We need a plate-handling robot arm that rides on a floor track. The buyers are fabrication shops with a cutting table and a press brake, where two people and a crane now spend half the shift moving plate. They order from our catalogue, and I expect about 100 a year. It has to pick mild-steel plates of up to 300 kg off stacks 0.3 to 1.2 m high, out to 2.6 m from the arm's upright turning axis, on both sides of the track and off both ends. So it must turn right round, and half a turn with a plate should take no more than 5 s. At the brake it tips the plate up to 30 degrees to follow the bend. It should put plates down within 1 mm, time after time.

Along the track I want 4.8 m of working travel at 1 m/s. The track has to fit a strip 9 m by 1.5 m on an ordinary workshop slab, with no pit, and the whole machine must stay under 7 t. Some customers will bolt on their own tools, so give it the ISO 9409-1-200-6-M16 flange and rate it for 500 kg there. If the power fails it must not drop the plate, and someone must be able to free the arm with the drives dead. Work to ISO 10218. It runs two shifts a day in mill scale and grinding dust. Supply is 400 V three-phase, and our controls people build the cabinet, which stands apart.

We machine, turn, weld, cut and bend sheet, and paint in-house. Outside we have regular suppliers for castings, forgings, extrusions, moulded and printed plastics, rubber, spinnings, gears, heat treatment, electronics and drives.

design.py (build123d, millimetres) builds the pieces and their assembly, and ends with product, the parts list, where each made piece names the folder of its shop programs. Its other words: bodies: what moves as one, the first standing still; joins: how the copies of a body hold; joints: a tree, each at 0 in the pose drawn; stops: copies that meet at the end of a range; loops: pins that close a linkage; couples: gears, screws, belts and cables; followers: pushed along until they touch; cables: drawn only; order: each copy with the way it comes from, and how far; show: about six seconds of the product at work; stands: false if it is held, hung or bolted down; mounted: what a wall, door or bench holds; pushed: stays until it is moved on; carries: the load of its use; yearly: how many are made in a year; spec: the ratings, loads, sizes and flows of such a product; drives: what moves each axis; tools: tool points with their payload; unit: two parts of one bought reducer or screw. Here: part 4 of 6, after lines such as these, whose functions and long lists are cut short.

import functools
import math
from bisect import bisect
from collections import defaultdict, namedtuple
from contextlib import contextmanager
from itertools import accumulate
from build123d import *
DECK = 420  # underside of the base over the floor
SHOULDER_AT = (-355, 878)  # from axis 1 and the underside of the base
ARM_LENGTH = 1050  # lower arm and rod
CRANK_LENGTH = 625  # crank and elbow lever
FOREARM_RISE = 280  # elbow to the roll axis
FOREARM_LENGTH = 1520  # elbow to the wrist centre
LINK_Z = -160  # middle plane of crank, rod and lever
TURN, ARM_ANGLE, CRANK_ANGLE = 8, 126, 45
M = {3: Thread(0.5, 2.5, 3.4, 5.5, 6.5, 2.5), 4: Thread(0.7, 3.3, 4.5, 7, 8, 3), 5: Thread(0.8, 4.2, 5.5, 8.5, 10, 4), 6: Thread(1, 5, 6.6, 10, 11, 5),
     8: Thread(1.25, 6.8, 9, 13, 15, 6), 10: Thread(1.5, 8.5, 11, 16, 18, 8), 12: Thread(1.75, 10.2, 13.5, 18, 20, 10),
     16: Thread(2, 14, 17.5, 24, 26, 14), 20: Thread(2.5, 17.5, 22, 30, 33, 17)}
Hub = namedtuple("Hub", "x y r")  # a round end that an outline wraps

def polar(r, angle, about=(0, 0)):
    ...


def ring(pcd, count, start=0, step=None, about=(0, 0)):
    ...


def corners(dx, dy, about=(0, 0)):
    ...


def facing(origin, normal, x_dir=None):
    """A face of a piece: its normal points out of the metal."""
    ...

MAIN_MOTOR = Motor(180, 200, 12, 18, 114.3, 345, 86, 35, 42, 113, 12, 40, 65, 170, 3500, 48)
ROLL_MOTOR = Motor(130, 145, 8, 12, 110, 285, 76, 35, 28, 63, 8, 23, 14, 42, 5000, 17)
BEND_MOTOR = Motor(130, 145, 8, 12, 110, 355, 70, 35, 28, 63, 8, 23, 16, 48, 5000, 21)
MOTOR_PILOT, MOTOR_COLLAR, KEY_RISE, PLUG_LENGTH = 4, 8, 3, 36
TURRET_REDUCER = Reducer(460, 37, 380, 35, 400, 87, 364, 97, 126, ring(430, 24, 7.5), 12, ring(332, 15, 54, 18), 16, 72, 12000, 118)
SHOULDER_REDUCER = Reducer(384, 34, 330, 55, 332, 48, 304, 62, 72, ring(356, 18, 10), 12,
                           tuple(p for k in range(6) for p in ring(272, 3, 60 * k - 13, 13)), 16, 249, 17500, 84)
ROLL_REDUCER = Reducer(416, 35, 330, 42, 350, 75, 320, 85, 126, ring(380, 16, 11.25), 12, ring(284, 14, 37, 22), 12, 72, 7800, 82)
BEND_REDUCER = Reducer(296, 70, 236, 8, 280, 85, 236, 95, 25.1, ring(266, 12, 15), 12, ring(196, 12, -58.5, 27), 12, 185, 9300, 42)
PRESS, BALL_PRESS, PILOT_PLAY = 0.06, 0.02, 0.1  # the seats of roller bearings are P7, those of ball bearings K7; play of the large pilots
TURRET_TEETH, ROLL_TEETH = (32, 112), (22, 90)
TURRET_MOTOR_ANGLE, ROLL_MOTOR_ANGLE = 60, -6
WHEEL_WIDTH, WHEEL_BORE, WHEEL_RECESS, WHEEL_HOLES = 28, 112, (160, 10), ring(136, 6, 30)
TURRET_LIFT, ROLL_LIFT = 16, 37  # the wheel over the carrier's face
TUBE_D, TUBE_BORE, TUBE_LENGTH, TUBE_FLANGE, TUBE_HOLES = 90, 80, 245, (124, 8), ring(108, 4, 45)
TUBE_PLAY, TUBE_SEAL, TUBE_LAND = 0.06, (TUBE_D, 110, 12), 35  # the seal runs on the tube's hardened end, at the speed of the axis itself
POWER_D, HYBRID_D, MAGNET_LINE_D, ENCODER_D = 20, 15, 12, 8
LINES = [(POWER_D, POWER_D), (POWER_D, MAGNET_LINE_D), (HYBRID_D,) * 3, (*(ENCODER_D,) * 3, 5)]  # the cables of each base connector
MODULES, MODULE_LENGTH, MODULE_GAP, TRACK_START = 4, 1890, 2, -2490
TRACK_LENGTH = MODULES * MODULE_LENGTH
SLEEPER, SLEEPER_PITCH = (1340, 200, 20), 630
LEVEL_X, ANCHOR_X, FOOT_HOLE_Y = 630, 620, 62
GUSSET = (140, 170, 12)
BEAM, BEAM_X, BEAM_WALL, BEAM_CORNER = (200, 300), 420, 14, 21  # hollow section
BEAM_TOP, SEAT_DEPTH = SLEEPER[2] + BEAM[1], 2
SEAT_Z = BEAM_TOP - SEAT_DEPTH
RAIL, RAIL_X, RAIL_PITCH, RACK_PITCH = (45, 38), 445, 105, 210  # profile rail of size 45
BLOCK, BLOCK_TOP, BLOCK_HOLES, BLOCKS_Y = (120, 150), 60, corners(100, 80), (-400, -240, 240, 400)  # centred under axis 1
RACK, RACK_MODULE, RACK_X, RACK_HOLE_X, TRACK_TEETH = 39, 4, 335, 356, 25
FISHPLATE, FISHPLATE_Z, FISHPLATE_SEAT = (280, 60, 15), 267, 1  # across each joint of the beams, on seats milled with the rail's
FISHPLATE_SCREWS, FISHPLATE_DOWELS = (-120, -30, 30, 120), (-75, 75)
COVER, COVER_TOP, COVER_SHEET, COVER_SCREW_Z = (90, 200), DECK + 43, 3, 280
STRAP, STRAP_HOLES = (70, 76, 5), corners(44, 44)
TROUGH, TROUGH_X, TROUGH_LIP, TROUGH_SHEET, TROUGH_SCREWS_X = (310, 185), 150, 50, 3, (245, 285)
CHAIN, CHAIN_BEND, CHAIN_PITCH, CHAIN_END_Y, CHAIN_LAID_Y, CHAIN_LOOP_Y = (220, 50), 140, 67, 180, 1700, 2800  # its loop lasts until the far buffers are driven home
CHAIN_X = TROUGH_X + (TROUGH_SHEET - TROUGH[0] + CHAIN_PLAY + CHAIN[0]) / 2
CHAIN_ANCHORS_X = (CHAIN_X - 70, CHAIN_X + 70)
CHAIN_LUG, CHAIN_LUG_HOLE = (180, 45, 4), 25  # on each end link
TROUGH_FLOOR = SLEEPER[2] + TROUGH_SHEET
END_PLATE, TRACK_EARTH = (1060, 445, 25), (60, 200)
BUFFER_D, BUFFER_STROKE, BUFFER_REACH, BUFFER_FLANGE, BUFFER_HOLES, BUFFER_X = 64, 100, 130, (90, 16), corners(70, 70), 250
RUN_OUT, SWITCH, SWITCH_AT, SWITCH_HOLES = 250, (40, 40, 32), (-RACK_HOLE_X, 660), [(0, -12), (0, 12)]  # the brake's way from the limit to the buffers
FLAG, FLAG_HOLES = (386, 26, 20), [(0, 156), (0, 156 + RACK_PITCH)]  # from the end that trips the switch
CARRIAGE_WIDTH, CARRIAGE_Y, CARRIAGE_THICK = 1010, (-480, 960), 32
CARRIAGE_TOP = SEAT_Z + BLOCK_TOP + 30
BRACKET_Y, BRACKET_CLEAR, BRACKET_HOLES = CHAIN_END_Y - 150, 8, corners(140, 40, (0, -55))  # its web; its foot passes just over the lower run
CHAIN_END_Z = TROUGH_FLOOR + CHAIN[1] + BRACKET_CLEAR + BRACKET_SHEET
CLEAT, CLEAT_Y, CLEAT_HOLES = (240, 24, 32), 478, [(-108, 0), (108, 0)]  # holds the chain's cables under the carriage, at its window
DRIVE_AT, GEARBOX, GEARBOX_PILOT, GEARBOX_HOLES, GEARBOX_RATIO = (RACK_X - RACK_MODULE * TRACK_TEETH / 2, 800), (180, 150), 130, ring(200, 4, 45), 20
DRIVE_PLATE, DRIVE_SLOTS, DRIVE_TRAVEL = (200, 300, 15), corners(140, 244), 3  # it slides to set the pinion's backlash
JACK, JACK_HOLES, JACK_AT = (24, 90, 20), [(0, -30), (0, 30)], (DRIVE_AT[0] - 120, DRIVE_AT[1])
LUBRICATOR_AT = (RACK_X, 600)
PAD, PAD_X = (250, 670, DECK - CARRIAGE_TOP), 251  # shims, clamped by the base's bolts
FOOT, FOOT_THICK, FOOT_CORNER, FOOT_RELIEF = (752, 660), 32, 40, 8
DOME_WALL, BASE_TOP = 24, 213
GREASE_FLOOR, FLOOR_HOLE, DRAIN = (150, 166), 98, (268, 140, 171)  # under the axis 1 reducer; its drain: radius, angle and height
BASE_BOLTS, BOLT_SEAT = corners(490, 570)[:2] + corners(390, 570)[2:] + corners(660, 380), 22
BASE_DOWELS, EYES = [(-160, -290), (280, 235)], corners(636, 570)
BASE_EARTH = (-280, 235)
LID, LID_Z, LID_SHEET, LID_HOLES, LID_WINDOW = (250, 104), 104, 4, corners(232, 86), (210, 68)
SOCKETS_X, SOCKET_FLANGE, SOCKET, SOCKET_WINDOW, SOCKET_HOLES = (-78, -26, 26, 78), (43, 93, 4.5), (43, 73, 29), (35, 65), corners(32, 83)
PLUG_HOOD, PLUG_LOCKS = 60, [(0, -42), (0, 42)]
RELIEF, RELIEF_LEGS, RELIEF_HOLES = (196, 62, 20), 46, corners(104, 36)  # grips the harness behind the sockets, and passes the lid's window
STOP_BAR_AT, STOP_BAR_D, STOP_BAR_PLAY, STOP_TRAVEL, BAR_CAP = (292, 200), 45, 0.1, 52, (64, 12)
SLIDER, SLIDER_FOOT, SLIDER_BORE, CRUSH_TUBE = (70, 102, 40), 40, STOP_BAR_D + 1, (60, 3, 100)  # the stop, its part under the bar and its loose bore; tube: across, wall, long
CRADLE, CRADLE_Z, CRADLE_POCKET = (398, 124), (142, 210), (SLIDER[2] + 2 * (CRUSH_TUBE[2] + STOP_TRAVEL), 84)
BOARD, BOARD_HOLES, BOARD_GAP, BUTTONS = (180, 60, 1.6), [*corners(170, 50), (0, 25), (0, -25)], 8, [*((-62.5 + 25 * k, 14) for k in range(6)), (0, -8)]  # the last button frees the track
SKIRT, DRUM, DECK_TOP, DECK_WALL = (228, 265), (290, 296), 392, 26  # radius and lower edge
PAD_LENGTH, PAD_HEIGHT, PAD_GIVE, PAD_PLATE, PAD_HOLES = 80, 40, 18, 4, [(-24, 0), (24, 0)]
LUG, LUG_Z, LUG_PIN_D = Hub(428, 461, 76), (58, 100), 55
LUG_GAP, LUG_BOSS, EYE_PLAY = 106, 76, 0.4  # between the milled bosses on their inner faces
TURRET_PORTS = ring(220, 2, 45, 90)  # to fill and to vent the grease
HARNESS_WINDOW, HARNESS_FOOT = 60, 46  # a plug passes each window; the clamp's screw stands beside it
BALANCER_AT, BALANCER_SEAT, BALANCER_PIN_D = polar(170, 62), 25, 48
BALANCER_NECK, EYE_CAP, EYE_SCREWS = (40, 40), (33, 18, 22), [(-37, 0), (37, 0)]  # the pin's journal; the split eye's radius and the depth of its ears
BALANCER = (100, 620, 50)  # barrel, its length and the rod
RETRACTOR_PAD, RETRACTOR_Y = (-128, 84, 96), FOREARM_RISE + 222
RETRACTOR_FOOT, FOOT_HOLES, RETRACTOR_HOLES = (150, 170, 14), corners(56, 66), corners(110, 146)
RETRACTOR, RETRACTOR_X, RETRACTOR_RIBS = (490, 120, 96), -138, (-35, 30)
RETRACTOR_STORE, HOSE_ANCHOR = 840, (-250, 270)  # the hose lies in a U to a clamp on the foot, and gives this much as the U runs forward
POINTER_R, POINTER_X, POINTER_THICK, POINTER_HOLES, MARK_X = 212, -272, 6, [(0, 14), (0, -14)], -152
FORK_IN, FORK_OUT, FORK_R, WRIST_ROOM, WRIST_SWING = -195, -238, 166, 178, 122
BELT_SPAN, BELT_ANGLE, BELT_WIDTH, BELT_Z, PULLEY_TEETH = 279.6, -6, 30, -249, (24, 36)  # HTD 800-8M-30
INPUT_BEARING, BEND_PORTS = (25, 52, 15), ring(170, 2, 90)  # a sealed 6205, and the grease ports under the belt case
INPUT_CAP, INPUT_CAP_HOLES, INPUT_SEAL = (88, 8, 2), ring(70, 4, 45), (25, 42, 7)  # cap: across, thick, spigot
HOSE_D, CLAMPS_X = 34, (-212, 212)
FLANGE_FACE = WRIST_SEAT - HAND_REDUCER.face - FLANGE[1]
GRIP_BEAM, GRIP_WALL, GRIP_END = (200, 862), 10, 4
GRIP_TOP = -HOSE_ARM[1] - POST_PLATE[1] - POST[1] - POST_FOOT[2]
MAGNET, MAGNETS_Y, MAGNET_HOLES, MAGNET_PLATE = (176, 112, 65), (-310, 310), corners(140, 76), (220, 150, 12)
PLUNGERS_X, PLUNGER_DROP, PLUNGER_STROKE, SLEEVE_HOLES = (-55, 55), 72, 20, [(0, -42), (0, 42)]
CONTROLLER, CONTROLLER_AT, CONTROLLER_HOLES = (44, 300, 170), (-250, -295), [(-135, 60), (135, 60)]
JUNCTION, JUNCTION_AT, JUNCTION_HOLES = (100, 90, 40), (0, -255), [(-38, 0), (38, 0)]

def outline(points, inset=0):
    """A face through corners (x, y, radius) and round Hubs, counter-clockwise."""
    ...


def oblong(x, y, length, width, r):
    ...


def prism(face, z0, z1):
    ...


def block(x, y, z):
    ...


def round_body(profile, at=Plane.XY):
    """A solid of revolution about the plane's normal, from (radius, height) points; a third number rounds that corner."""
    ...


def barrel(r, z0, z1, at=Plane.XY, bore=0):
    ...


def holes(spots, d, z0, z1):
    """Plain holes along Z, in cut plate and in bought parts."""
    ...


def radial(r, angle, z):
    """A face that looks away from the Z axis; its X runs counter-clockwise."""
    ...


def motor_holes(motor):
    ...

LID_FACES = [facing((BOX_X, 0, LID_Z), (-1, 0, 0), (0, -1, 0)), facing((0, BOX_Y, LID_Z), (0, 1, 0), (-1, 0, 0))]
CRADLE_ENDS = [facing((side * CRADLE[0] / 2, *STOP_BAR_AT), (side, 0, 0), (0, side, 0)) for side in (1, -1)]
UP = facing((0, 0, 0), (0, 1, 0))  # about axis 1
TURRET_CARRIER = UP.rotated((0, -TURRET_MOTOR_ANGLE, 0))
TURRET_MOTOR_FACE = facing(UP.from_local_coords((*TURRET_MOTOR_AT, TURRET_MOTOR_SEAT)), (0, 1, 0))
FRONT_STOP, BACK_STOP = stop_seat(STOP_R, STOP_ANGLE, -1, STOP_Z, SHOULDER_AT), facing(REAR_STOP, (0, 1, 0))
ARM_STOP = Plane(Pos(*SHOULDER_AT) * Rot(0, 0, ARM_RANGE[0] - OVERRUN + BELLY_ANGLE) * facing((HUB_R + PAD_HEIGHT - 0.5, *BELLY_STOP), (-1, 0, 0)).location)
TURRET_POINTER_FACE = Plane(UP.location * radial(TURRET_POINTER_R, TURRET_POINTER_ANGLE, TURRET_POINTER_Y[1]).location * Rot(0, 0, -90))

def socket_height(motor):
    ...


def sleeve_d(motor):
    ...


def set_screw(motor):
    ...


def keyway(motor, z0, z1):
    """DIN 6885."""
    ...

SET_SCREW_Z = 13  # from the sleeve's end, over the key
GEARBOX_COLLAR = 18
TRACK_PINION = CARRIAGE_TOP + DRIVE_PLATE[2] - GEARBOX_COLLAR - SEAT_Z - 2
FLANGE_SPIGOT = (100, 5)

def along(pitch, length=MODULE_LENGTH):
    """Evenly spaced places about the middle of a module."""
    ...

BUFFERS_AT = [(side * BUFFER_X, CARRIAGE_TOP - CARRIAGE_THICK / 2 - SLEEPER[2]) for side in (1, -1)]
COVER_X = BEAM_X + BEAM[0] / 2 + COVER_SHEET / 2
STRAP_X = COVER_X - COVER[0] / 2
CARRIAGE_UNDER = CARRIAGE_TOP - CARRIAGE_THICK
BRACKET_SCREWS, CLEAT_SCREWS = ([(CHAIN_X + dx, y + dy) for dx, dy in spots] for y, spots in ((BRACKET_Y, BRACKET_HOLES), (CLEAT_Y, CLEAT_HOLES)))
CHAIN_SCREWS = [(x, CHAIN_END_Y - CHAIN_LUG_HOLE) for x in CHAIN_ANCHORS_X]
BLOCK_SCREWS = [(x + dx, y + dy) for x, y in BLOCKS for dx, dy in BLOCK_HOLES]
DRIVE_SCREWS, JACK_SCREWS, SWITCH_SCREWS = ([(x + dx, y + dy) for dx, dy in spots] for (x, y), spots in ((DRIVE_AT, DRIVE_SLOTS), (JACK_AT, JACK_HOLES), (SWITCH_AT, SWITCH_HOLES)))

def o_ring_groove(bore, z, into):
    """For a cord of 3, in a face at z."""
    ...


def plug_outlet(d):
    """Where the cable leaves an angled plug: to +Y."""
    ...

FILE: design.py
@functools.cache
def make_base_socket():
    with BuildPart() as socket:
        extrude(outline(oblong(0, 0, *SOCKET_FLANGE[:2], 3)), amount=SOCKET_FLANGE[2])
        extrude(outline(oblong(0, 0, *SOCKET[:2], 5)), amount=SOCKET[2])
        extrude(outline(oblong(0, 0, 12, SOCKET_FLANGE[1] + 2, 4)), amount=SOCKET[2])
        extrude(outline(oblong(0, 0, *SOCKET_WINDOW, 4), 0.5), amount=-18)
        add(prism(outline(oblong(0, 0, *SOCKET_WINDOW, 3)), SOCKET[2] - 12, SOCKET[2]), mode=Mode.SUBTRACT)
        holes(SOCKET_HOLES, M[4].clear, 0, SOCKET_FLANGE[2])
        holes(PLUG_LOCKS, 5, SOCKET[2] - 12, SOCKET[2])
    return socket.part


@functools.cache
def make_base_plug():
    """From the socket's rim; two screws lock it."""
    with BuildPart() as plug:
        hood = extrude(outline(oblong(0, 0, *SOCKET[:2], 5)), amount=PLUG_HOOD)
        fillet(hood.edges().group_by(Axis.Z)[-1], 3)
        extrude(outline(oblong(0, 0, 12, SOCKET_FLANGE[1] + 2, 4)), amount=6)
        extrude(outline(oblong(0, 0, *SOCKET_WINDOW, 4), 0.2), amount=-11)
        holes(PLUG_LOCKS, M[5].clear, 0, 6)
    return plug.part


# ================================================================ bought: motors, with the shaft along +Z from the flange
def motor_section(motor):
    half, notch = motor.side / 2 - 2, motor.pcd / 2 * math.sqrt(0.5) - M[motor.screw].head / 2 - 3
    with BuildSketch() as section_:
        RectangleRounded(2 * half, 2 * half, 10)
        with Locations(*corners(2 * notch + 60, 2 * notch + 60)):
            RectangleRounded(60, 60, 9, mode=Mode.SUBTRACT)
        fillet([v for v in section_.vertices() if abs(min(abs(v.X), abs(v.Y)) - notch) < 0.01 and abs(max(abs(v.X), abs(v.Y)) - half) < 0.01], 5)
    return section_.sketch


def pilot_ring(motor):
    return round(motor.pilot) + 4


def brake_z(motor):
    return 52 - motor.body


def power_socket(motor):
    """The end of the power socket, which points to -Y."""
    return facing((0, -motor.side / 2 - (26 if motor.plug > 30 else 14), -socket_height(motor)), (0, -1, 0))


def signal_socket(motor):
    return facing((0, -motor.side / 2 - 14, -motor.body - motor.cap_length / 2), (0, -1, 0))


@functools.cache
def make_stator(motor):
    """Housing with its winding and both shaft bearings."""
    with BuildPart() as stator:
        with BuildSketch():
            Rectangle(motor.side, motor.side)
            Circle(0.635 * motor.side, mode=Mode.INTERSECT)
        extrude(amount=-motor.flange)
        extrude(motor_section(motor), amount=brake_z(motor) + 1.5, dir=(0, 0, 1))
        with BuildSketch(Plane.XY.offset(brake_z(motor))):  # the flutes between its ribs
            with PolarLocations(motor.side / 2 - 2, 4), GridLocations(0, motor.side / 9, 1, 3):
                Rectangle(6, motor.side / 20)
        extrude(amount=-brake_z(motor) - motor.flange - 12, mode=Mode.SUBTRACT)
        add(barrel(0.4 * motor.side, brake_z(motor), -5))
        add(barrel(motor.pilot / 2, -1, MOTOR_PILOT))
        add([barrel(0.27 * motor.side, brake_z(motor) + 20, -30), barrel(motor.shaft / 2 + 4.05, brake_z(motor), MOTOR_PILOT), o_ring_groove(pilot_ring(motor), 0, -1)], mode=Mode.SUBTRACT)
        holes(motor_holes(motor), M[motor.screw].clear, -motor.flange, 0)
    return stator.part


@functools.cache
def make_brake(motor):
    socket = power_socket(motor)
    with BuildPart() as brake:
        extrude(Pos(0, 0, -motor.body) * motor_section(motor), amount=motor.body + brake_z(motor), dir=(0, 0, 1))
        add(barrel(motor.plug / 2, -35, 0, socket))
        if motor.plug > 30:
            add(socket * prism(outline(oblong(0, 0, 96, 48, 6)), -30, -12))
        add([barrel(0.3 * motor.side, brake_z(motor) - 24, brake_z(motor) - 14), barrel(10.5, -motor.body, brake_z(motor))], mode=Mode.SUBTRACT)
    return brake.part


@functools.cache
def make_encoder(motor):
    with BuildPart() as encoder:
        add(round_body([(0, -motor.body), (0, -motor.body - motor.cap_length), (motor.cap / 2 - 2, -motor.body - motor.cap_length, 6), (motor.cap / 2, -motor.body)]))
        if motor.plug > 30:
            add(barrel(11.5, -motor.side / 2, 0, signal_socket(motor)))
        add(barrel(24, -motor.body - 18, -motor.body), mode=Mode.SUBTRACT)
    return encoder.part


def keyed_shaft(motor, z0, z1):
    return barrel(motor.shaft / 2, z0 - 1, z1).fuse(block((0, motor.shaft / 2 + KEY_RISE), (-motor.key / 2, motor.key / 2), (z0 + 3, z1 - 5)))


@functools.cache
def make_rotor(motor):
    """Shaft with its key, the magnets, the brake's disc and the encoder's disc."""
    journal, drum, back = motor.shaft / 2 + 4, 0.27 * motor.side - 1, brake_z(motor)
    with BuildPart() as rotor:
        add(round_body([(0, -motor.body - 12), (22, -motor.body - 12), (22, -motor.body - 9), (10, -motor.body - 9), (10, back - 23), (0.3 * motor.side - 1, back - 23), (0.3 * motor.side - 1, back - 15),
                        (10, back - 15), (10, back + 1), (journal, back + 1), (journal, back + 20.05), (journal + 3, back + 20.05), (drum, back + 30), (drum, -40), (journal + 3, -30.05),
                        (journal, -30.05), (journal, MOTOR_COLLAR), (0, MOTOR_COLLAR)]))
        add(keyed_shaft(motor, MOTOR_COLLAR, motor.shaft_length))
    return rotor.part


# ================================================================ bought: reducers
def spur_gears(reducer):
    """Radius of the input gear and of the circle of the three spur gears that it drives, and their heights."""
    pinion = {SHOULDER_REDUCER.d: 14, BEND_REDUCER.d: 12.5}.get(reducer.d, 10)
    return pinion, (reducer.spigot_d / 2 - 10 + pinion) / 2, -reducer.spigot - 15 + 3 * (reducer.spigot < 10), -reducer.spigot - 3


@functools.cache
def make_case(reducer, tapped_holes=False, counterbored=False, lid=False):
    """Pin ring, with the outer races of the main bearings and the lip seal; a lid, with a seat for the tube's seal, closes the back where no casting does."""
    bore, mid = reducer.carrier_d / 2 + 0.05, (reducer.collar - reducer.spigot) / 2
    groove, pilot = min(bore + 4, reducer.spigot_d / 2 + 4), (reducer.spigot_d - PILOT_PLAY) / 2
    with BuildPart() as case:
        add(round_body([(bore - 8, -reducer.spigot), (pilot - 1, -reducer.spigot), (pilot, 1 - reducer.spigot), (pilot, 0), (reducer.d / 2, 0),
                        (reducer.d / 2, reducer.flange - 1), (reducer.d / 2 - 1, reducer.flange), (reducer.collar_d / 2, reducer.flange), (reducer.collar_d / 2, reducer.collar), (bore, reducer.collar),
                        (bore, mid + 22), (groove, mid + 22), (groove, mid + 8), (bore - 8, mid + 8)]))
        if lid:
            rim, deep = reducer.spigot_d / 2 - 8, -reducer.spigot - 1
            hole, seat, end = FLOOR_HOLE / 2, TUBE_SEAL[1] / 2, deep - 3 - TUBE_SEAL[2]
            add(round_body([(hole, deep - 3), (seat, deep - 3), (seat, end), (seat + 8, end), (seat + 8, deep - 5), (rim, deep - 5), (rim, deep + 2), (rim - 4, deep + 2), (rim - 4, deep), (hole, deep)]))
            holes([polar(math.hypot(*p), math.degrees(math.atan2(p[1], p[0])) - ROLL_MOTOR_ANGLE) for p in reducer.carrier_holes], M[reducer.carrier_screw].sink, deep - 5, deep)
        if tapped_holes:
            holes(reducer.case_holes, reducer.case_screw, 0, 2.5 * reducer.case_screw)
        else:
            holes(reducer.case_holes, M[reducer.case_screw].clear, 0, reducer.flange)
        if counterbored:
            holes(reducer.case_holes, M[reducer.case_screw].sink - 1, reducer.flange - reducer.case_screw - 1, reducer.collar)
    return case.part


def seal_bore(reducer):
    """Of the O-ring in the carrier's face, inside its ring of screws."""
    return {TURRET_REDUCER.d: 300, SHOULDER_REDUCER.d: 236, ROLL_REDUCER.d: 254, BEND_REDUCER.d: 160}.get(reducer.d, 118)


@functools.cache
def make_carrier(reducer, through=False):
    """Output carrier, with the cycloidal discs, crankshafts and spur gears inside it."""
    r, mid, hollow = reducer.carrier_d / 2, (reducer.collar - reducer.spigot) / 2, reducer.bore > 100
    groove = min(r + 4, reducer.spigot_d / 2 + 4) - 0.1
    (pinion, circle, low, high), pilot = spur_gears(reducer), r - PILOT_PLAY / 2
    with BuildPart() as carrier:
        add(round_body([(0, -reducer.spigot), (r - 8, -reducer.spigot), (r - 8, mid + 8.05), (groove, mid + 8.05), (groove, mid + 21.95), (pilot, mid + 21.95), (pilot, reducer.face - 1),
                        (pilot - 1, reducer.face), (0, reducer.face)]))
        if hollow:
            add(barrel(reducer.bore / 2, -reducer.spigot, reducer.face), mode=Mode.SUBTRACT)
        else:
            for spot in ring(2 * circle, 3):
                add(round_body([(0, low - 1), (14, low - 1), (14, low), (circle - pinion - 0.5, low), (circle - pinion - 0.5, high), (16, high), (16, high + 4), (0, high + 4)], Plane((*spot, 0))))
            add(barrel(reducer.bore / 2, high + 3, reducer.face if reducer.bore > 30 else 30) if reducer.bore else barrel(FLANGE_SPIGOT[0] / 2, reducer.face - 7, reducer.face), mode=Mode.SUBTRACT)
        add(o_ring_groove(seal_bore(reducer), reducer.face, -1), mode=Mode.SUBTRACT)
        if through:
            holes(reducer.carrier_holes, M[reducer.carrier_screw].clear, -reducer.spigot, reducer.face)
            holes(reducer.carrier_holes, M[reducer.carrier_screw].sink - 1, -reducer.spigot, reducer.face - 100)
        else:
            holes(reducer.carrier_holes, reducer.carrier_screw, reducer.face - 2.2 * reducer.carrier_screw, reducer.face)
    return carrier.part


def make_centre_sleeve(reducer, lift):
    """Input of a hollow reducer, with its bearings; it runs in the grease, clear of the cable tube."""
    r, top = reducer.bore / 2 - 0.05, reducer.face + lift
    with BuildPart() as sleeve:
        add(round_body([(TUBE_D / 2 + 3, 1 - reducer.spigot), (r, 1 - reducer.spigot), (r, top - 15), (WHEEL_RECESS[0] / 2, top - 15), (WHEEL_RECESS[0] / 2, top), (WHEEL_BORE / 2, top), (WHEEL_BORE / 2, top + 9),
                        (WHEEL_BORE / 2 - 1, top + 10), (TUBE_D / 2 + 3, top + 10)]))
        holes(WHEEL_HOLES, 8, top - 15, top)
    return sleeve.part


@functools.cache
def make_input_gear(motor, reducer, reach):
    """Comes with the reducer; it is keyed on the motor's shaft."""
    pinion, end = spur_gears(reducer)[0], motor.shaft_length - MOTOR_COLLAR
    with BuildPart() as input_gear:
        add(round_body([(motor.shaft / 2, 0), (sleeve_d(motor) / 2, 0), (sleeve_d(motor) / 2, end + 4), (pinion, end + 12), (pinion, reach - MOTOR_COLLAR), (0, reach - MOTOR_COLLAR), (0, end + 1), (motor.shaft / 2, end + 1)]))
        add([keyway(motor, 0, end), barrel(set_screw(motor) / 2, 0, 40, facing((0, 0, SET_SCREW_Z), (1, 0, 0)))], mode=Mode.SUBTRACT)
    return input_gear.part


INPUT_SHAFT = BEND_MOTOR._replace(shaft=INPUT_BEARING[0])
PULLEY_HUB = 18
BEND_INPUT_END, INPUT_BEARING_Z = BELT_Z - BELT_WIDTH - PULLEY_HUB - FORK_IN, FORK_OUT + INPUT_CAP[2] - FORK_IN


def make_bend_input():
    with BuildPart() as shaft:
        add(barrel(INPUT_BEARING[0] / 2, BEND_INPUT_END, 25))
        add(barrel(INPUT_BEARING[0] / 2 + 3, INPUT_BEARING_Z + INPUT_BEARING[2], -22))
        add(barrel(INPUT_BEARING[0] / 2 + 0.007, INPUT_BEARING_Z, -24))  # k5
        add(make_input_key(), mode=Mode.SUBTRACT)
    return shaft.part


def make_input_key():
    return block((INPUT_BEARING[0] / 2 - 4, INPUT_BEARING[0] / 2 + KEY_RISE), (-4, 4), (BEND_INPUT_END + 4, BEND_INPUT_END + 44))


def pulley_r(teeth):
    return teeth * 8 / math.pi / 2 - 0.69

def make_pulley(teeth, shaft):
    """HTD 8M, with a flange and the hub toward z = 0."""
    r = pulley_r(teeth)
    with BuildPart() as pulley:
        add(round_body([(shaft.shaft / 2, 0), (23, 0), (23, PULLEY_HUB - 2.5), (r + 5, PULLEY_HUB - 2.5), (r + 5, PULLEY_HUB - 0.5), (r, PULLEY_HUB - 0.5), (r, PULLEY_HUB + BELT_WIDTH + 1), (shaft.shaft / 2, PULLEY_HUB + BELT_WIDTH + 1)]))
        holes(ring(2 * r - 1.4, teeth), 5.2, PULLEY_HUB - 0.5, PULLEY_HUB + BELT_WIDTH + 1)
        add([keyway(shaft, 0, 60), barrel(3, 0, 40, facing((0, 0, 8), (1, 0, 0)))], mode=Mode.SUBTRACT)
    return pulley.part


def make_belt():
    wheels = [Hub(0, 0, pulley_r(PULLEY_TEETH[1])), Hub(BELT_SPAN, 0, pulley_r(PULLEY_TEETH[0]))]
    return prism(outline(wheels, -2.6) - outline(wheels), -BELT_WIDTH, 0)


def make_gearbox_housing():
    side, length = GEARBOX
    with BuildPart() as housing:
        extrude(outline(oblong(0, 0, side, side, 18)), amount=-16)
        add([barrel(GEARBOX_PILOT / 2, -1, 12), barrel(72, 20 - length, -1), prism(outline(oblong(0, 0, ROLL_MOTOR.side, ROLL_MOTOR.side, 20)), -length, 22 - length)])
        add(round_body([(0, 12), (0, -length), (ROLL_MOTOR.pilot / 2, -length), (ROLL_MOTOR.pilot / 2, 6 - length), (23.05, 6 - length), (23.05, -110.05), (28.05, -110.05), (28.05, -99.95), (23.05, -99.95), (23.05, -78), (58, -78), (58, -30), (30.05, -30), (30.05, 12)]), mode=Mode.SUBTRACT)
        holes(GEARBOX_HOLES, M[12].clear, -16, 0)
        holes(motor_holes(ROLL_MOTOR), 8, -length, 18 - length)
    return housing.part


GEARBOX_END = GEARBOX_COLLAR + TRACK_PINION  # the washer on this end keeps the hanging pinion on


def make_gearbox_output():
    with BuildPart() as output:
        add(round_body([(10.5, -76), (57, -76), (57, -30.05), (30, -30.05), (30, GEARBOX_COLLAR), (0, GEARBOX_COLLAR), (0, -50), (10.5, -50)]))
        add(keyed_shaft(MAIN_MOTOR, GEARBOX_COLLAR, GEARBOX_END))
        holes([(0, 0)], 16, GEARBOX_END - 36, GEARBOX_END)  # DIN 332 DS M16
    return output.part


def make_gearbox_input():
    """Sun gear and its hub, from the motor's flange."""
    end = ROLL_MOTOR.shaft_length + 1
    with BuildPart() as sun:
        add(round_body([(14, MOTOR_COLLAR), (23, MOTOR_COLLAR), (23, GEARBOX[1] - 110), (28, GEARBOX[1] - 110), (28, GEARBOX[1] - 100), (23, GEARBOX[1] - 100), (23, end + 6), (10, end + 6), (10, GEARBOX[1] - 52), (0, GEARBOX[1] - 52), (0, end), (14, end)]))
        add(keyway(ROLL_MOTOR, 0, end), mode=Mode.SUBTRACT)
    return sun.part


# ================================================================ bought: balancer, track and gripper units
def make_balancer_barrel():
    """From the eye in the turret's lugs, along X."""
    d, length, rod = BALANCER
    with BuildPart() as cylinder:
        add(round_body([(0, 34), (34, 34), (d / 2, 70, 10), (d / 2, length, 5), (rod / 2 + 0.05, length), (rod / 2 + 0.05, length - 40), (d / 2 - 9, length - 40), (d / 2 - 9, 310), (0, 310)], Plane.YZ))
        add(barrel(46, (EYE_PLAY - LUG_GAP) / 2, (LUG_GAP - EYE_PLAY) / 2, bore=LUG_PIN_D / 2))
    return cylinder.part


def half_eye(way, ears, screw_hole):
    """Half of the rod's eye with its bearing shell, toward +X (way 1) or -X."""
    half, across = (BALANCER_NECK[1] - EYE_PLAY) / 2, EYE_SCREWS[1][0] + 10
    with BuildPart() as eye:
        with BuildSketch():
            Circle(EYE_CAP[0])
            Rectangle(2 * ears, 2 * across)
            Circle(BALANCER_NECK[0] / 2, mode=Mode.SUBTRACT)
        extrude(amount=half, both=True)
        split(bisect_by=Plane.YZ, keep=Keep.TOP if way > 0 else Keep.BOTTOM)
        add([barrel(screw_hole / 2, -ears, ears, facing((0, *spot), (1, 0, 0))) for spot in EYE_SCREWS], mode=Mode.SUBTRACT)
    return eye.part


def make_eye_cap():
    return half_eye(1, EYE_CAP[2], 8)


def make_balancer_rod(span):
    """From the eye on the lower arm, back along -X to its piston."""
    with BuildPart() as rod:
        add(round_body([(0, 520 - span), (BALANCER[0] / 2 - 9.05, 520 - span), (BALANCER[0] / 2 - 9.05, 545 - span), (BALANCER[2] / 2, 545 - span), (BALANCER[2] / 2, -70), (18, -50), (18, -26), (0, -26)], Plane.YZ))
        add(half_eye(-1, EYE_CAP[1], M[8].clear))
    return rod.part


RUN = TRACK_LENGTH - 20  # rails and rack come in butted lengths, and are drawn in one


@functools.cache
def make_rail():
    (width, height), spots = RAIL, [(0, y) for y in along(RAIL_PITCH, TRACK_LENGTH)]
    with BuildPart() as rail:
        with BuildSketch(Plane.XZ):
            Polygon(*[(side * x, y) for side in (1, -1) for x, y in [(width / 2, 0), (width / 2, 12), (16, 18), (16, 24), (width / 2, 29), (width / 2, 34), (19, height)][::side]], align=None)
        extrude(amount=RUN / 2, both=True)
        holes(spots, 14, 0, height)
        holes(spots, 20, height - 17, height)
    return rail.part


@functools.cache
def make_runner_block():
    with BuildPart() as runner:
        add([block((-BLOCK[0] / 2, BLOCK[0] / 2), (-52, 52), (BLOCK_TOP - 22, BLOCK_TOP)), block((-43, 43), (-BLOCK[1] / 2, BLOCK[1] / 2), (9, BLOCK_TOP - 1))])
        with BuildSketch(Plane.XZ):
            Polygon(*[(side * x, y) for side in (1, -1) for x, y in [(23.5, 0), (23.5, 12.5), (16.05, 19), (16.05, 23.98), (22.55, 28.98), (22.55, 34.02), (19.02, 38.05)][::side]], align=None)
        extrude(amount=BLOCK[1], both=True, mode=Mode.SUBTRACT)
        holes(BLOCK_HOLES, 12, BLOCK_TOP - 22, BLOCK_TOP)
    return runner.part


RACK_Y = TRACK_START + TRACK_LENGTH / 2


def make_rack():
    """Its pitch line is x = 0, and the teeth point to -X."""
    pitch, flank = math.pi * RACK_MODULE, math.tan(math.radians(20))
    first = (DRIVE_AT[1] - RACK_Y + RUN / 2) % pitch - RUN / 2 + pitch
    tip, root = pitch / 4 + RACK_MODULE * flank, pitch / 4 - 1.25 * RACK_MODULE * flank
    gaps = [(x, first + k * pitch + y) for k in range(int(RUN / pitch) - 2) for x, y in ((-RACK_MODULE, -tip), (1.25 * RACK_MODULE, -root), (1.25 * RACK_MODULE, root), (-RACK_MODULE, tip))]
    spots = [(RACK_HOLE_X - RACK_X, y) for y in along(RACK_PITCH, TRACK_LENGTH)]
    face = Face(Wire.make_polygon([(RACK - RACK_MODULE, -RUN / 2), (RACK - RACK_MODULE, RUN / 2), (-RACK_MODULE, RUN / 2), *gaps[::-1], (-RACK_MODULE, -RUN / 2)]))
    return prism(face, 0, RACK).cut(*[round_body([(0, 0), (4.5, 0), (4.5, RACK - 9), (7, RACK - 9), (7, RACK), (0, RACK)], Plane((*spot, 0))) for spot in spots])


SLEEPERS_Y = [TRACK_START + TRACK_LENGTH / 2 + y for y in along(SLEEPER_PITCH, TRACK_LENGTH)]
CHAIN_START = SLEEPERS_Y[0] + CHAIN_LUG_HOLE
# The cables lie side by side in the chain: limit switch, earth, the base's lines and the track motor
CHAIN_LINES = [(socket, line) for socket in range(len(LINES))[::-1] for line in range(len(LINES[socket]))]
CHAIN_CABLES = [5, 7, *(LINES[socket][line] for socket, line in CHAIN_LINES), HYBRID_D]
CHAIN_EDGES = list(accumulate(d + 1.5 for d in CHAIN_CABLES))
CABLES_X = [CHAIN_X + edge - (CHAIN_EDGES[-1] + d + 1.5) / 2 for d, edge in zip(CHAIN_CABLES, CHAIN_EDGES)]


def chain_lug(y):
    width, length, thick = CHAIN_LUG
    add(block((CHAIN_X - width / 2, CHAIN_X + width / 2), (y - length, y), (0, thick)))
    holes([(x, y - CHAIN_LUG_HOLE) for x in CHAIN_ANCHORS_X], M[6].clear, 0, thick)


def make_drag_chain():
    """The links that never leave the trough; those that roll are drawn with the cables."""
    (width, height), start = CHAIN, CHAIN_START
    with BuildPart() as chain:
        with BuildSketch(Plane.YZ.offset(CHAIN_X)):
            with Locations((start, 0)):
                Rectangle(CHAIN_LAID_Y - start, height, align=Align.MIN)
            with Locations(*[(y, height) for y in range(int(start) + CHAIN_PITCH, CHAIN_LAID_Y - 10, CHAIN_PITCH)]):
                Rectangle(12, 14, mode=Mode.SUBTRACT)
        extrude(amount=width / 2, both=True)
        chamfer(chain.edges().filter_by(Axis.Y).group_by(Axis.Z)[0], 2)
        chain_lug(start)
    return chain.part


def make_chain_end():
    """The moving end link, from the foot of its bracket. Its comb, which grips the cables, is not drawn."""
    width, height = CHAIN
    with BuildPart() as end:
        add(block((CHAIN_X - width / 2, CHAIN_X + width / 2), (CHAIN_END_Y, CHAIN_END_Y + CHAIN_PITCH), (0, height)))
        chain_lug(CHAIN_END_Y)
    return end.part


def make_cable_cleat():
    """From the carriage's underside. Its lower half closes over the cables; drawn in one piece."""
    length, width, height = CLEAT
    with BuildPart() as cleat:
        extrude(outline(oblong(0, 0, length, width, 4)), amount=-height)
        add([barrel(d / 2, -width, width, facing((x - CHAIN_X, 0, -height / 2), (0, 1, 0))) for d, x in zip(CHAIN_CABLES, CABLES_X)], mode=Mode.SUBTRACT)
        holes(CLEAT_HOLES, 6, -12, 0)
    return cleat.part


def sleeve_flange():
    extrude(outline([Hub(*SLEEVE_HOLES[0], 12), Hub(0, 0, 29), Hub(*SLEEVE_HOLES[1], 12), Hub(0, 0, 29)]), amount=-10)
    holes(SLEEVE_HOLES, M[8].clear, -10, 0)


@functools.cache
def make_plunger_sleeve():
    with BuildPart() as sleeve:
        sleeve_flange()
        add(barrel(27, -50, -1))
        add([barrel(20, -44, -6), barrel(15.05, -50, -40)], mode=Mode.SUBTRACT)
    return sleeve.part


@functools.cache
def make_plunger():
    return round_body([(5, -PLUNGER_DROP), (15, -PLUNGER_DROP), (15, -44), (19.95, -44), (19.95, -6 - PLUNGER_STROKE), (0, -6 - PLUNGER_STROKE), (0, 20 - PLUNGER_DROP), (5, 20 - PLUNGER_DROP)])


def make_plate_sensor():
    """It looks down past the magnets, and reads 91 on a carried plate and 71 with the compensators home."""
    with BuildPart() as sensor:
        sleeve_flange()
        add(prism(outline(oblong(0, 0, 44, 54, 6)), -58, -1))
        holes([(0, -12), (0, 12)], 16, -58, -56)
    return sensor.part


@functools.cache
def make_magnet():
    with BuildPart() as magnet:
        extrude(outline(oblong(0, 0, *MAGNET[:2], 6)), amount=-MAGNET[2])
        holes(MAGNET_HOLES, M[8].clear, -MAGNET[2], 0)
        holes(MAGNET_HOLES, M[8].sink, -MAGNET[2], -50)
    return magnet.part


def make_box(length, width, height, spots, m, at=(0, 0)):
    """A closed enclosure, with wells down to the screws in its floor."""
    with BuildPart() as box:
        extrude(outline(oblong(*at, length, width, 6)), amount=height)
        holes(spots, M[m].clear, 0, 6)
        holes(spots, M[m].sink + 3, 6, height)
    return box.part


def make_controller():
    return make_box(CONTROLLER[1], CONTROLLER[2], CONTROLLER[0], CONTROLLER_HOLES, 6, (0, GRIP_TOP - GRIP_BEAM[0] / 2 - CONTROLLER_AT[1]))


def make_junction_box():
    return make_box(*JUNCTION, JUNCTION_HOLES, 6)


def make_retractor():
    """On its foot, along X. Its sprung slider, which is not drawn, draws the hose's U back along the slot in the far side."""
    length, width, height = RETRACTOR
    with BuildPart() as box:
        with BuildSketch(Plane.YZ.offset(RETRACTOR_X - RETRACTOR_PAD[0])):
            add(outline([(-width / 2, 0, 4), (width / 2, 0, 4), (width / 2, 46, 4), (width / 2 - 6, 50, 4), (width / 2 - 14, height, 22), (14 - width / 2, height, 22), (6 - width / 2, 50, 4), (-width / 2, 46, 4)]))
        extrude(amount=length / 2, both=True)
        extrude(outline(oblong(0, 0, RETRACTOR_FOOT[0] - 10, RETRACTOR_FOOT[1], 8)), amount=6)
        bore = facing((RETRACTOR_X - RETRACTOR_PAD[0], 0, RETRACTOR_HOSE), (1, 0, 0))
        add(barrel(HOSE_D / 2 + 9, -length / 2 - 16, length / 2 + 16, bore))
        add([block((bore.origin.X + x - 3, bore.origin.X + x + 3), (-width / 2 - 1.5, width / 2 + 1.5), (5, 44)) for x in RETRACTOR_RIBS])
        add(barrel(HOSE_D / 2 + 2, -length, length, bore), mode=Mode.SUBTRACT)
        add(block((HOSE_ANCHOR[0] + 10, length), (0, width), (RETRACTOR_HOSE - HOSE_D / 2 - 1.5, RETRACTOR_HOSE + HOSE_D / 2 + 1.5)), mode=Mode.SUBTRACT)
        holes(RETRACTOR_HOLES, M[8].clear, 0, 6)
    return box.part


RETRACTOR_HOSE, CLAMP_RISE = 66, 52
HOSE_AXIS, PINCH_FACE = facing((0, 0, CLAMP_RISE), (1, 0, 0)), facing((0, 8, CLAMP_RISE + 31), (0, 1, 0))


def hose_ring(bore, flare):
    add([block((-16, 16), (-14, 14), (0, CLAMP_RISE - 18)), barrel(HOSE_D / 2 + 8, -18, 18, HOSE_AXIS)])
    add(round_body([(0, -18), (bore / 2 + flare, -18), (bore / 2, 2 * flare - 18), (bore / 2, 18 - 2 * flare), (bore / 2 + flare, 18), (0, 18)], HOSE_AXIS), mode=Mode.SUBTRACT)
    holes([(0, 0)], 6, 0, 20)


@functools.cache
def make_hose_guide():
    """The hose slides through it."""
    with BuildPart() as guide:
        hose_ring(HOSE_D + 3, 4)
    return guide.part


@functools.cache
def make_hose_clamp():
    """A screw across its slit draws it onto the hose. The ribs that lock in the hose's corrugations are not drawn."""
    ear, top = PINCH_FACE.origin.Y, PINCH_FACE.origin.Z + 8
    with BuildPart() as clamp:
        add(block((-10, 10), (-ear, ear), (CLAMP_RISE, top)))
        hose_ring(HOSE_D, 1)
        add(block((-20, 20), (-1, 1), (CLAMP_RISE, top)), mode=Mode.SUBTRACT)
        add([barrel(M[5].clear / 2, -ear, 0, PINCH_FACE), barrel(2.5, -2 * ear, -ear, PINCH_FACE)], mode=Mode.SUBTRACT)
    return clamp.part


# ================================================================ where the links stand
FLOOR, FLIP = Location(), Rot(180, 0, 0)
BASE = Pos(0, 0, DECK)
TURRET = BASE * Rot(0, 0, TURN) * Rot(90, 0, 0)
SHOULDER = TURRET * Pos(*SHOULDER_AT)
ARM = SHOULDER * Rot(0, 0, ARM_ANGLE)
CRANK = SHOULDER * Rot(0, 0, CRANK_ANGLE) * Pos(0, 0, LINK_Z)
ROD = CRANK * Pos(CRANK_LENGTH, 0) * Rot(0, 0, ARM_ANGLE - CRANK_ANGLE)
ELBOW = ARM * Pos(ARM_LENGTH, 0) * Rot(0, 0, CRANK_ANGLE - ARM_ANGLE)
FOREARM = ELBOW * Pos(0, FOREARM_RISE)
WRIST = FOREARM * Pos(-FOREARM_LENGTH, 0) * Rot(0, 0, -CRANK_ANGLE)
GRIPPER = WRIST * Pos(0, FLANGE_FACE) * Rot(-90, 0, 0) * Rot(0, 0, -TURN)
BALANCER_RUN = Vector(*polar(math.hypot(*BALANCER_AT), ARM_ANGLE + math.degrees(math.atan2(*BALANCER_AT[::-1])), SHOULDER_AT)) - Vector(*LUG[:2])
BARREL = TURRET * Pos(*LUG[:2]) * Rot(0, 0, math.degrees(math.atan2(BALANCER_RUN.Y, BALANCER_RUN.X)))
SIDES = (FLOOR, Rot(0, 0, 180))


def point(frame, *at):
    return [round(v, 3) for v in (frame * Pos(*at or (0, 0, 0))).position]


def heading(frame, way=(0, 0, 1)):
    return [round(v, 6) for v in (frame * Pos(*way)).position - frame.position]


def up(z):
    return Pos(0, 0, z)


# ================================================================ the build: each copy with its place, its body and its step
# Cap screws are of class 12.9, and all screws are set in thread locker. The seats of reducer cases and cable tubes get flange sealant
AT, BODIES, JOINS, STEPS, SCREWS = defaultdict(list), defaultdict(list), [], [[]], {}
HEADS = {"ISO4762": "Cap screw", "ISO7380": "Button screw", "ISO10642": "Countersunk screw", "ISO4026": "Set screw", "ISO4017": "Levelling screw"}


def unit(parts, way=(0, 0, 1), travel=150):
    """Parts (name, body, place) that go in together, from the side `way` of the first."""
    copies = []
    for name, body, place in parts:
        AT[name].append(place)
        copies.append(f"{name}-{len(AT[name])}")
        BODIES[body].append(copies[-1])
    STEPS[-1].append({"put": copies, "from": heading(parts[0][2], way), "travel": travel})
    return copies


def put(name, body, place, way=(0, 0, 1), travel=150, **joined):
    copy, = unit([(name, body, place)], way, travel)
    JOINS.extend([copy, other, how] for how, others in joined.items() for other in ([others] if isinstance(others, str) else others))
    return copy


def screws(body, seat, spots, m, length, standard="ISO4762", beyond=2):
    name = f"{HEADS[standard]} M{m}x{length}"
    SCREWS[name] = f"{standard} M{m}x{length}"
    return unit([(name, body, seat * Pos(*spot)) for spot in spots], travel=length + beyond)


@contextmanager
def bench(name, frame, way=(0, 0, 1), travel=300):
    """What is built aside and then goes in as one."""
    STEPS.append([])
    yield
    steps = STEPS.pop()
    STEPS[-1] += [{"group": name, "steps": steps}, {"put": ["@" + name], "from": heading(frame, way), "travel": travel}]


def o_ring(body, face, bore):
    """Lies in a groove under the face."""
    return put(f"O-ring {bore:g}x3", body, face * up(-1.2), travel=10)


def grease_plugs(body, face, spots):
    """Set in thread sealant."""
    screws(body, face, spots, 10, 12, "ISO7380")


def vent_plug(body, face):
    screws(body, face * up(-2), [(0, 0)], 10, 10, "ISO4026", beyond=6)


def harness_clamp(body, face):
    put("Harness clamp", body, face, travel=30)
    screws(body, face * up(4), [(-HARNESS_FOOT, 0)], 6, 16)
    return face


def stop_pad(name, body, seat):
    put(name, body, seat, travel=20)
    screws(body, seat * up(PAD_PLATE), PAD_HOLES, 6, 16, beyond=PAD_HEIGHT)


def hose_clamp(body, seat, under):
    """Screwed on from behind a plate that is `under` thick."""
    put("Hose clamp", body, seat)
    screws(body, seat * up(-under) * FLIP, [(0, 0)], 6, 25)
    screws(body, seat * PINCH_FACE.location, [(0, 0)], 5, 16)


def earth(body, seat):
    """On bare metal, with a screw of its own."""
    put("Earth lug", body, seat, travel=20)
    put("Toothed washer", body, seat * up(2), travel=20)
    screws(body, seat * up(2.8), [(0, 0)], 8, 16)
    return seat


def motor_unit(kind, body, rotor, flange, turn=0):
    return unit([(f"{kind} stator", body, flange), (f"{kind} brake", body, flange), (f"{kind} encoder", body, flange), (f"{kind} rotor", rotor, flange * Rot(0, 0, turn))])


def on_shaft(name, rotor, shaft, motor):
    """Keyed, and held by a set screw on the key."""
    copy = put(name, rotor, shaft * up(MOTOR_COLLAR), travel=motor.shaft_length)
    m = set_screw(motor)
    screws(rotor, shaft * facing((motor.shaft / 2 + KEY_RISE + m, 0, MOTOR_COLLAR + SET_SCREW_Z), (1, 0, 0)).location, [(0, 0)], m, m, "ISO4026")
    return copy


def motor_screws(body, flange, motor):
    screws(body, flange * up(-motor.flange) * FLIP, motor_holes(motor), motor.screw, 35 if motor.screw > 8 else 25)


def plugs(body, flange, motor, angled=None):
    """The small motors have one plug for power, brake and encoder. `angled` turns the outlet of an angled plug away from the flange."""
    sockets = [power_socket(motor), signal_socket(motor)] if motor.plug > 30 else [power_socket(motor)]
    places = [flange * socket.location * up(-10) for socket in sockets]
    names = ["Power plug", "Signal plug"] if motor.plug > 30 else ["Hybrid plug"]
    if angled is not None:
        names[0], places[0] = "Angled " + names[0].lower(), places[0] * Rot(0, 0, angled)
    for name, place in zip(names, places):
        put(name, body, place, travel=60)
    if angled is not None:
        places[0] *= plug_outlet(motor.plug).location * up(-PLUG_LENGTH)
    return places


def geared_motor(kind, motor, body, rotor, flange, gear_name, turn=0):
    with bench(rotor, flange, (0, 0, -1), 250):
        parts = motor_unit(kind, body, rotor, flange, turn)
        o_ring(body, flange, pilot_ring(motor))
        driver = on_shaft(gear_name, rotor, flange * Rot(0, 0, turn), motor)
    motor_screws(body, flange, motor)
    return [parts[0], parts[3]], driver


def meshing(flange, wheel_axis, teeth):
    """The turn of a rotor that shows a gap of its pinion to the wheel."""
    toward = (flange.inverse() * wheel_axis).position
    return math.degrees(math.atan2(toward.Y, toward.X)) + 180 / teeth


# ---------------------------------------------------------------- track and carriage
MODULES_Y = [RACK_Y + y for y in along(MODULE_LENGTH, TRACK_LENGTH)]
UPRIGHT = Rot(90, 0, 0)
sleepers = unit([("Sleeper", "track", Pos(0, y)) for y in SLEEPERS_Y])
beams = []
for k, y in enumerate(MODULES_Y):
    for side in SIDES:
        beams.append(put("Track beam", "track", Pos(0, y) * side * Pos(BEAM_X, 0, BEAM_TOP - BEAM[1] / 2), weld=sleepers[3 * k:3 * k + 3]))
        for sleeper, at in zip(sleepers[3 * k:3 * k + 3], SLEEPERS_Y[3 * k:]):
            put("Gusset", "track", Pos(0, at) * side * Pos(BEAM_X + BEAM[0] / 2, GUSSET[2] / 2, SLEEPER[2]) * UPRIGHT, (1, 0, 0), weld=[beams[-1], sleeper])
ENDS = [Pos(0, RACK_Y) * side * Pos(0, (MODULE_GAP - TRACK_LENGTH) / 2, SLEEPER[2]) * UPRIGHT for side in SIDES]
for end, pair in zip(ENDS, (beams[:2], beams[-2:])):
    put("End plate", "track", end, weld=pair)
unit([("Trough", "track", Pos(0, y, SLEEPER[2]) * UPRIGHT) for y in MODULES_Y], (0, 1, 0), 400)
unit([("Trough wall", "track", Pos(0, y, TROUGH_FLOOR) * UPRIGHT) for y in MODULES_Y], (0, 1, 0), 400)
buffers = []
for end in ENDS:
    buffers += unit([("Track buffer", "track", end * Pos(*spot) * FLIP) for spot in BUFFERS_AT], travel=180)
    for spot in BUFFERS_AT:
        screws("track", end * Pos(*spot, -BUFFER_FLANGE[1]) * FLIP, BUFFER_HOLES, 10, 40)
for y in MODULES_Y[1:]:
    for side in SIDES:
        seat = Pos(0, y - MODULE_LENGTH / 2) * side * facing((BEAM_X - BEAM[0] / 2 + FISHPLATE_SEAT, 0, FISHPLATE_Z), (-1, 0, 0)).location
        fishplate = put("Fishplate", "track", seat, travel=40)
        JOINS += [[dowel, fishplate, "press"] for dowel in unit([("Fishplate dowel", "track", seat * Pos(x, 0, FISHPLATE[2] - 30)) for x in FISHPLATE_DOWELS], travel=40)]
        screws("track", seat * up(FISHPLATE[2]), [(x, 0) for x in FISHPLATE_SCREWS], 12, 30)
screws("track", up(40), [(side * LEVEL_X, y + FOOT_HOLE_Y) for y in SLEEPERS_Y for side in (1, -1)], 20, 40, "ISO4017")
screws("track", up(TROUGH_FLOOR + TROUGH_SHEET), [(x, y) for y in SLEEPERS_Y for x in TROUGH_SCREWS_X], 6, 20)
unit([("Drag chain", "track", up(TROUGH_FLOOR)), ("Chain end", "carriage", up(CHAIN_END_Z))], travel=400)
screws("track", up(TROUGH_FLOOR + CHAIN_LUG[2]), [(x, SLEEPERS_Y[0]) for x in CHAIN_ANCHORS_X], 6, 20)
TRACK_LUG = earth("track", ENDS[0] * Pos(*TRACK_EARTH) * FLIP)
put("Chain bracket", "carriage", facing((CHAIN_X, BRACKET_Y, CHAIN_END_Z), (1, 0, 0)).location, (-1, 0, 0))
screws("carriage", up(CHAIN_END_Z + CHAIN_LUG[2]), CHAIN_SCREWS, 6, 10)
RAIL_SCREWS_Y, RACK_SCREWS_Y = ([RACK_Y + y for y in along(pitch, TRACK_LENGTH)] for pitch in (RAIL_PITCH, RACK_PITCH))
for x in (RAIL_X, -RAIL_X):
    _, *runners = unit([("Rail", "track", Pos(x, RACK_Y, SEAT_Z)), *[("Runner block", "carriage", Pos(x, y, SEAT_Z)) for y in BLOCKS_Y]])
    for covered in (False, True):  # the blocks are run aside for the screws under them
        screws("track", up(SEAT_Z + RAIL[1] - 17), [(x, y) for y in RAIL_SCREWS_Y if (abs(y) < BLOCKS_Y[-1] + BLOCK[1]) == covered], 12, 35)
    STEPS[-1][-1]["aside"] = dict.fromkeys(runners, [0, MODULE_LENGTH, 0])
rack = put("Rack", "track", Pos(RACK_X, RACK_Y, SEAT_Z))
screws("track", up(SEAT_Z + RACK - 9), [(RACK_HOLE_X, y) for y in RACK_SCREWS_Y], 8, 40)
# The carriage runs from buffer to buffer; a flag on the left beam's spare rack seat trips the stop circuit a run-out before each end
TRAVEL = (TRACK_START + MODULE_GAP / 2 + BUFFER_REACH - CARRIAGE_Y[0], TRACK_START + TRACK_LENGTH - MODULE_GAP / 2 - BUFFER_REACH - CARRIAGE_Y[1])
for limit, side in zip((TRAVEL[1] - RUN_OUT, TRAVEL[0] + RUN_OUT), SIDES):
    seat = Pos(SWITCH_AT[0], SWITCH_AT[1] + limit, SEAT_Z) * side
    put("Limit flag", "track", seat, travel=40)
    screws("track", seat * up(FLAG[2]), FLAG_HOLES, 8, 30, "ISO10642")
with bench("carriage", FLOOR):
    carriage = put("Carriage", "carriage", up(CARRIAGE_UNDER))
    for spot in BASE_DOWELS:
        put("Base dowel", "carriage", Pos(*spot, DECK - 36), press=carriage)
    put("Limit switch", "carriage", Pos(*SWITCH_AT, CARRIAGE_UNDER), (0, 0, -1), 40)
    screws("carriage", up(CARRIAGE_TOP), SWITCH_SCREWS, 5, 40)
    put("Cable cleat", "carriage", Pos(CHAIN_X, CLEAT_Y, CARRIAGE_UNDER), (0, 0, -1), 40)
    screws("carriage", up(CARRIAGE_TOP), CLEAT_SCREWS, 6, 40, "ISO10642")
    put("Rack lubricator", "carriage", Pos(*LUBRICATOR_AT, CARRIAGE_TOP), travel=60)
screws("carriage", up(CARRIAGE_TOP - 13), BLOCK_SCREWS, 12, 35)
screws("carriage", up(CARRIAGE_TOP), BRACKET_SCREWS, 6, 40, "ISO10642")
DRIVE_TOP = CARRIAGE_TOP + DRIVE_PLATE[2]
put("Drive plate", "carriage", Pos(*DRIVE_AT, CARRIAGE_TOP))
unit([("Drive washer", "carriage", Pos(*spot, DRIVE_TOP)) for spot in DRIVE_SCREWS], travel=20)
screws("carriage", up(DRIVE_TOP + 3), DRIVE_SCREWS, 16, 45)
put("Jack block", "carriage", Pos(*JACK_AT, CARRIAGE_TOP))
screws("carriage", up(CARRIAGE_TOP + JACK[2]), JACK_SCREWS, 10, 40)
screws("carriage", Pos(*DRIVE_AT, CARRIAGE_TOP) * radial(DRIVE_PLATE[0] / 2 + 40, 180, JACK[2] / 2).location, [(0, 0)], 10, 40)
DRIVE = Pos(*DRIVE_AT, DRIVE_TOP) * FLIP
TRACK_MOTOR = DRIVE * up(-GEARBOX[1]) * Rot(0, 0, 180)
with bench("track gearbox", FLOOR):
    gearbox = unit([("Gearbox housing", "carriage", DRIVE), ("Gearbox output", "track pinion", DRIVE), ("Gearbox input", "track rotor", TRACK_MOTOR)])
    track_pinion = on_shaft("Track pinion", "track pinion", DRIVE * up(GEARBOX_COLLAR - MOTOR_COLLAR), MAIN_MOTOR)
    put("End washer", "track pinion", DRIVE * up(GEARBOX_END), travel=10)
    screws("track pinion", DRIVE * up(GEARBOX_END + 3), [(0, 0)], 16, 30)
screws("carriage", Pos(*DRIVE_AT, DRIVE_TOP + 16), GEARBOX_HOLES, 12, 30)
with bench("track motor", FLOOR):
    track_motor = motor_unit("Roll motor", "carriage", "track rotor", TRACK_MOTOR)[::3]
    o_ring("carriage", TRACK_MOTOR, pilot_ring(ROLL_MOTOR))
motor_screws("carriage", TRACK_MOTOR, ROLL_MOTOR)
track_plugs = plugs("carriage", TRACK_MOTOR, ROLL_MOTOR)
for side in SIDES:
    frame = Pos(0, RACK_Y) * side
    unit([("Cover strip", "track", frame * Pos(0, y - RACK_Y) * UPRIGHT) for y in MODULES_Y], (1, 0, 0), 160)
    screws("track", frame * facing((COVER_X + COVER_SHEET / 2, 0, COVER_SCREW_Z), (1, 0, 0)).location, [(y - RACK_Y, 0) for y in SLEEPERS_Y], 6, 16)
    joints_y = [y + MODULE_LENGTH / 2 - RACK_Y for y in MODULES_Y[:-1]]
    unit([("Cover strap", "track", frame * Pos(STRAP_X, y, COVER_TOP - COVER_SHEET - STRAP[2])) for y in joints_y], (-1, 0, 0), 90)
    screws("track", frame * up(COVER_TOP), [(STRAP_X + dx, y + dy) for y in joints_y for dx, dy in STRAP_HOLES], 5, 8, "ISO7380")

# ---------------------------------------------------------------- base and axis 1
unit([("Base pad", "carriage", side * Pos(PAD_X, 0, CARRIAGE_TOP)) for side in SIDES], travel=40)
base = put("Base", "carriage", BASE)
screws("carriage", BASE * up(BOLT_SEAT), BASE_BOLTS, 20, 60)
unit([("Lifting eye", "carriage", BASE * Pos(*spot, FOOT_THICK - 2) * Rot(0, 0, 60 * (spot[0] > 0))) for spot in EYES], travel=35)
BASE_LUG = earth("carriage", BASE * Pos(*BASE_EARTH, FOOT_THICK - 2))
BUTTON_LID, SOCKET_LID = (BASE * face.location for face in LID_FACES)
BRAKE_BOARD = BUTTON_LID * up(LID_SHEET - BOARD_GAP - BOARD[2])

with bench("brake release", BUTTON_LID, travel=60):
    lid = put("Button lid", "carriage", BUTTON_LID)
    for spot in BOARD_HOLES:
        put("Standoff", "carriage", BUTTON_LID * Pos(*spot, LID_SHEET) * FLIP, (0, 0, -1), 30, press=lid)
    put("Button foil", "carriage", BUTTON_LID * up(LID_SHEET), travel=10, glue=lid)
    put("Brake board", "carriage", BRAKE_BOARD, (0, 0, -1))
    screws("carriage", BRAKE_BOARD * FLIP, BOARD_HOLES, 3, 8)
with bench("socket lid", SOCKET_LID, travel=90):
    put("Socket lid", "carriage", SOCKET_LID)
    put("Strain relief", "carriage", SOCKET_LID, (0, 0, -1), 20)
    screws("carriage", SOCKET_LID * up(-RELIEF_LEGS - RELIEF[2]) * FLIP, RELIEF_HOLES, 5, 70)
for frame in (BUTTON_LID, SOCKET_LID):
    screws("carriage", frame * up(LID_SHEET), LID_HOLES, 5, 12, "ISO7380")
SOCKETS = [SOCKET_LID * Pos(x, 0, LID_SHEET) for x in SOCKETS_X]
unit([("Base socket", "carriage", socket) for socket in SOCKETS], travel=30)
screws("carriage", SOCKET_LID * up(LID_SHEET + SOCKET_FLANGE[2]), [(x + dx, dy) for x in SOCKETS_X for dx, dy in SOCKET_HOLES], 4, 8)
BASE_PLUGS = [socket * up(SOCKET[2]) for socket in SOCKETS]
unit([("Base plug", "carriage", place) for place in BASE_PLUGS], travel=15)
screws("carriage", SOCKET_LID * up(LID_SHEET + SOCKET[2] + 6), [(x, y) for x in SOCKETS_X for _, y in PLUG_LOCKS], 5, 16)
STOP_BAR = BASE * facing((0, *STOP_BAR_AT), (1, 0, 0)).location
TRAILING_STOP = STOP_BAR * up(STOP_TRAVEL)
with bench("trailing stop", BASE, travel=120):
    trailing_stop = put("Trailing stop", "trailing stop", TRAILING_STOP)
    crush_tubes = [put("Crush tube", "trailing stop", side * up(SLIDER[2] / 2), travel=20, weld=trailing_stop) for side in (TRAILING_STOP, TRAILING_STOP * FLIP)]
put("Stop bar", "carriage", STOP_BAR, travel=CRADLE[0] + 10)  # greased
for end in CRADLE_ENDS:
    put("Bar cap", "carriage", BASE * end.location, travel=20)
    screws("carriage", BASE * end.offset(BAR_CAP[1]).location, [(0, 0)], 16, 45)
vent_plug("carriage", BASE * radial(*DRAIN).location)
put("Tube seal", "carriage", BASE * up(GREASE_FLOOR[1]) * FLIP, (0, 0, -1), 80, press=base)

TURRET_CASE, TURRET_OUTPUT = BASE * up(BASE_TOP), TURRET * TURRET_CARRIER.location * up(BASE_TOP)
turret_reducer = unit([("Turret reducer case", "carriage", TURRET_CASE), ("Turret reducer carrier", "turret", TURRET_OUTPUT), ("Turret reducer sleeve", "turret wheel", TURRET_OUTPUT)])
screws("carriage", TURRET_CASE * up(TURRET_REDUCER.flange), TURRET_REDUCER.case_holes, 12, 55)
TURRET_WHEEL = TURRET_OUTPUT * up(TURRET_REDUCER.face + TURRET_LIFT)
turret_wheel = put("Turret wheel", "turret wheel", TURRET_WHEEL)
screws("turret wheel", TURRET_WHEEL * up(WHEEL_WIDTH - WHEEL_RECESS[1]), WHEEL_HOLES, 8, 30)
o_ring("turret", TURRET_OUTPUT * up(TURRET_REDUCER.face), seal_bore(TURRET_REDUCER))
turret = put("Turret", "turret", TURRET, (0, 1, 0), 250)
screws("turret", TURRET_OUTPUT * up(DECK_TOP - 2 - BASE_TOP), TURRET_REDUCER.carrier_holes, 16, 110)
TURRET_TUBE = TURRET * UP.offset(DECK_TOP).location
grease_plugs("turret", TURRET_TUBE, TURRET_PORTS)
put("Cable tube", "turret", TURRET_TUBE, travel=TUBE_LENGTH + 10)
screws("turret", TURRET_TUBE * up(TUBE_FLANGE[1]), TUBE_HOLES, 6, 20)
put("Tube insert", "turret", TURRET_TUBE, travel=40, press="Cable tube-1")
put("Turret pointer", "turret", TURRET * TURRET_POINTER_FACE.location, travel=20)
screws("turret", TURRET * TURRET_POINTER_FACE.offset(POINTER_THICK).location, POINTER_HOLES, 5, 16)
TURRET_MOTOR = TURRET * TURRET_MOTOR_FACE.location * FLIP * Rot(0, 0, 90)
turret_motor, turret_pinion = geared_motor("Main motor", MAIN_MOTOR, "turret", "turret rotor", TURRET_MOTOR, "Turret pinion", meshing(TURRET_MOTOR, BASE, TURRET_TEETH[0]))
turret_plugs = plugs("turret", TURRET_MOTOR, MAIN_MOTOR, angled=0)
for name, stop in (("Stop pad", FRONT_STOP), ("Stop pad", ARM_STOP), ("Wide stop pad", BACK_STOP)):
    stop_pad(name, "turret", TURRET * stop.location)
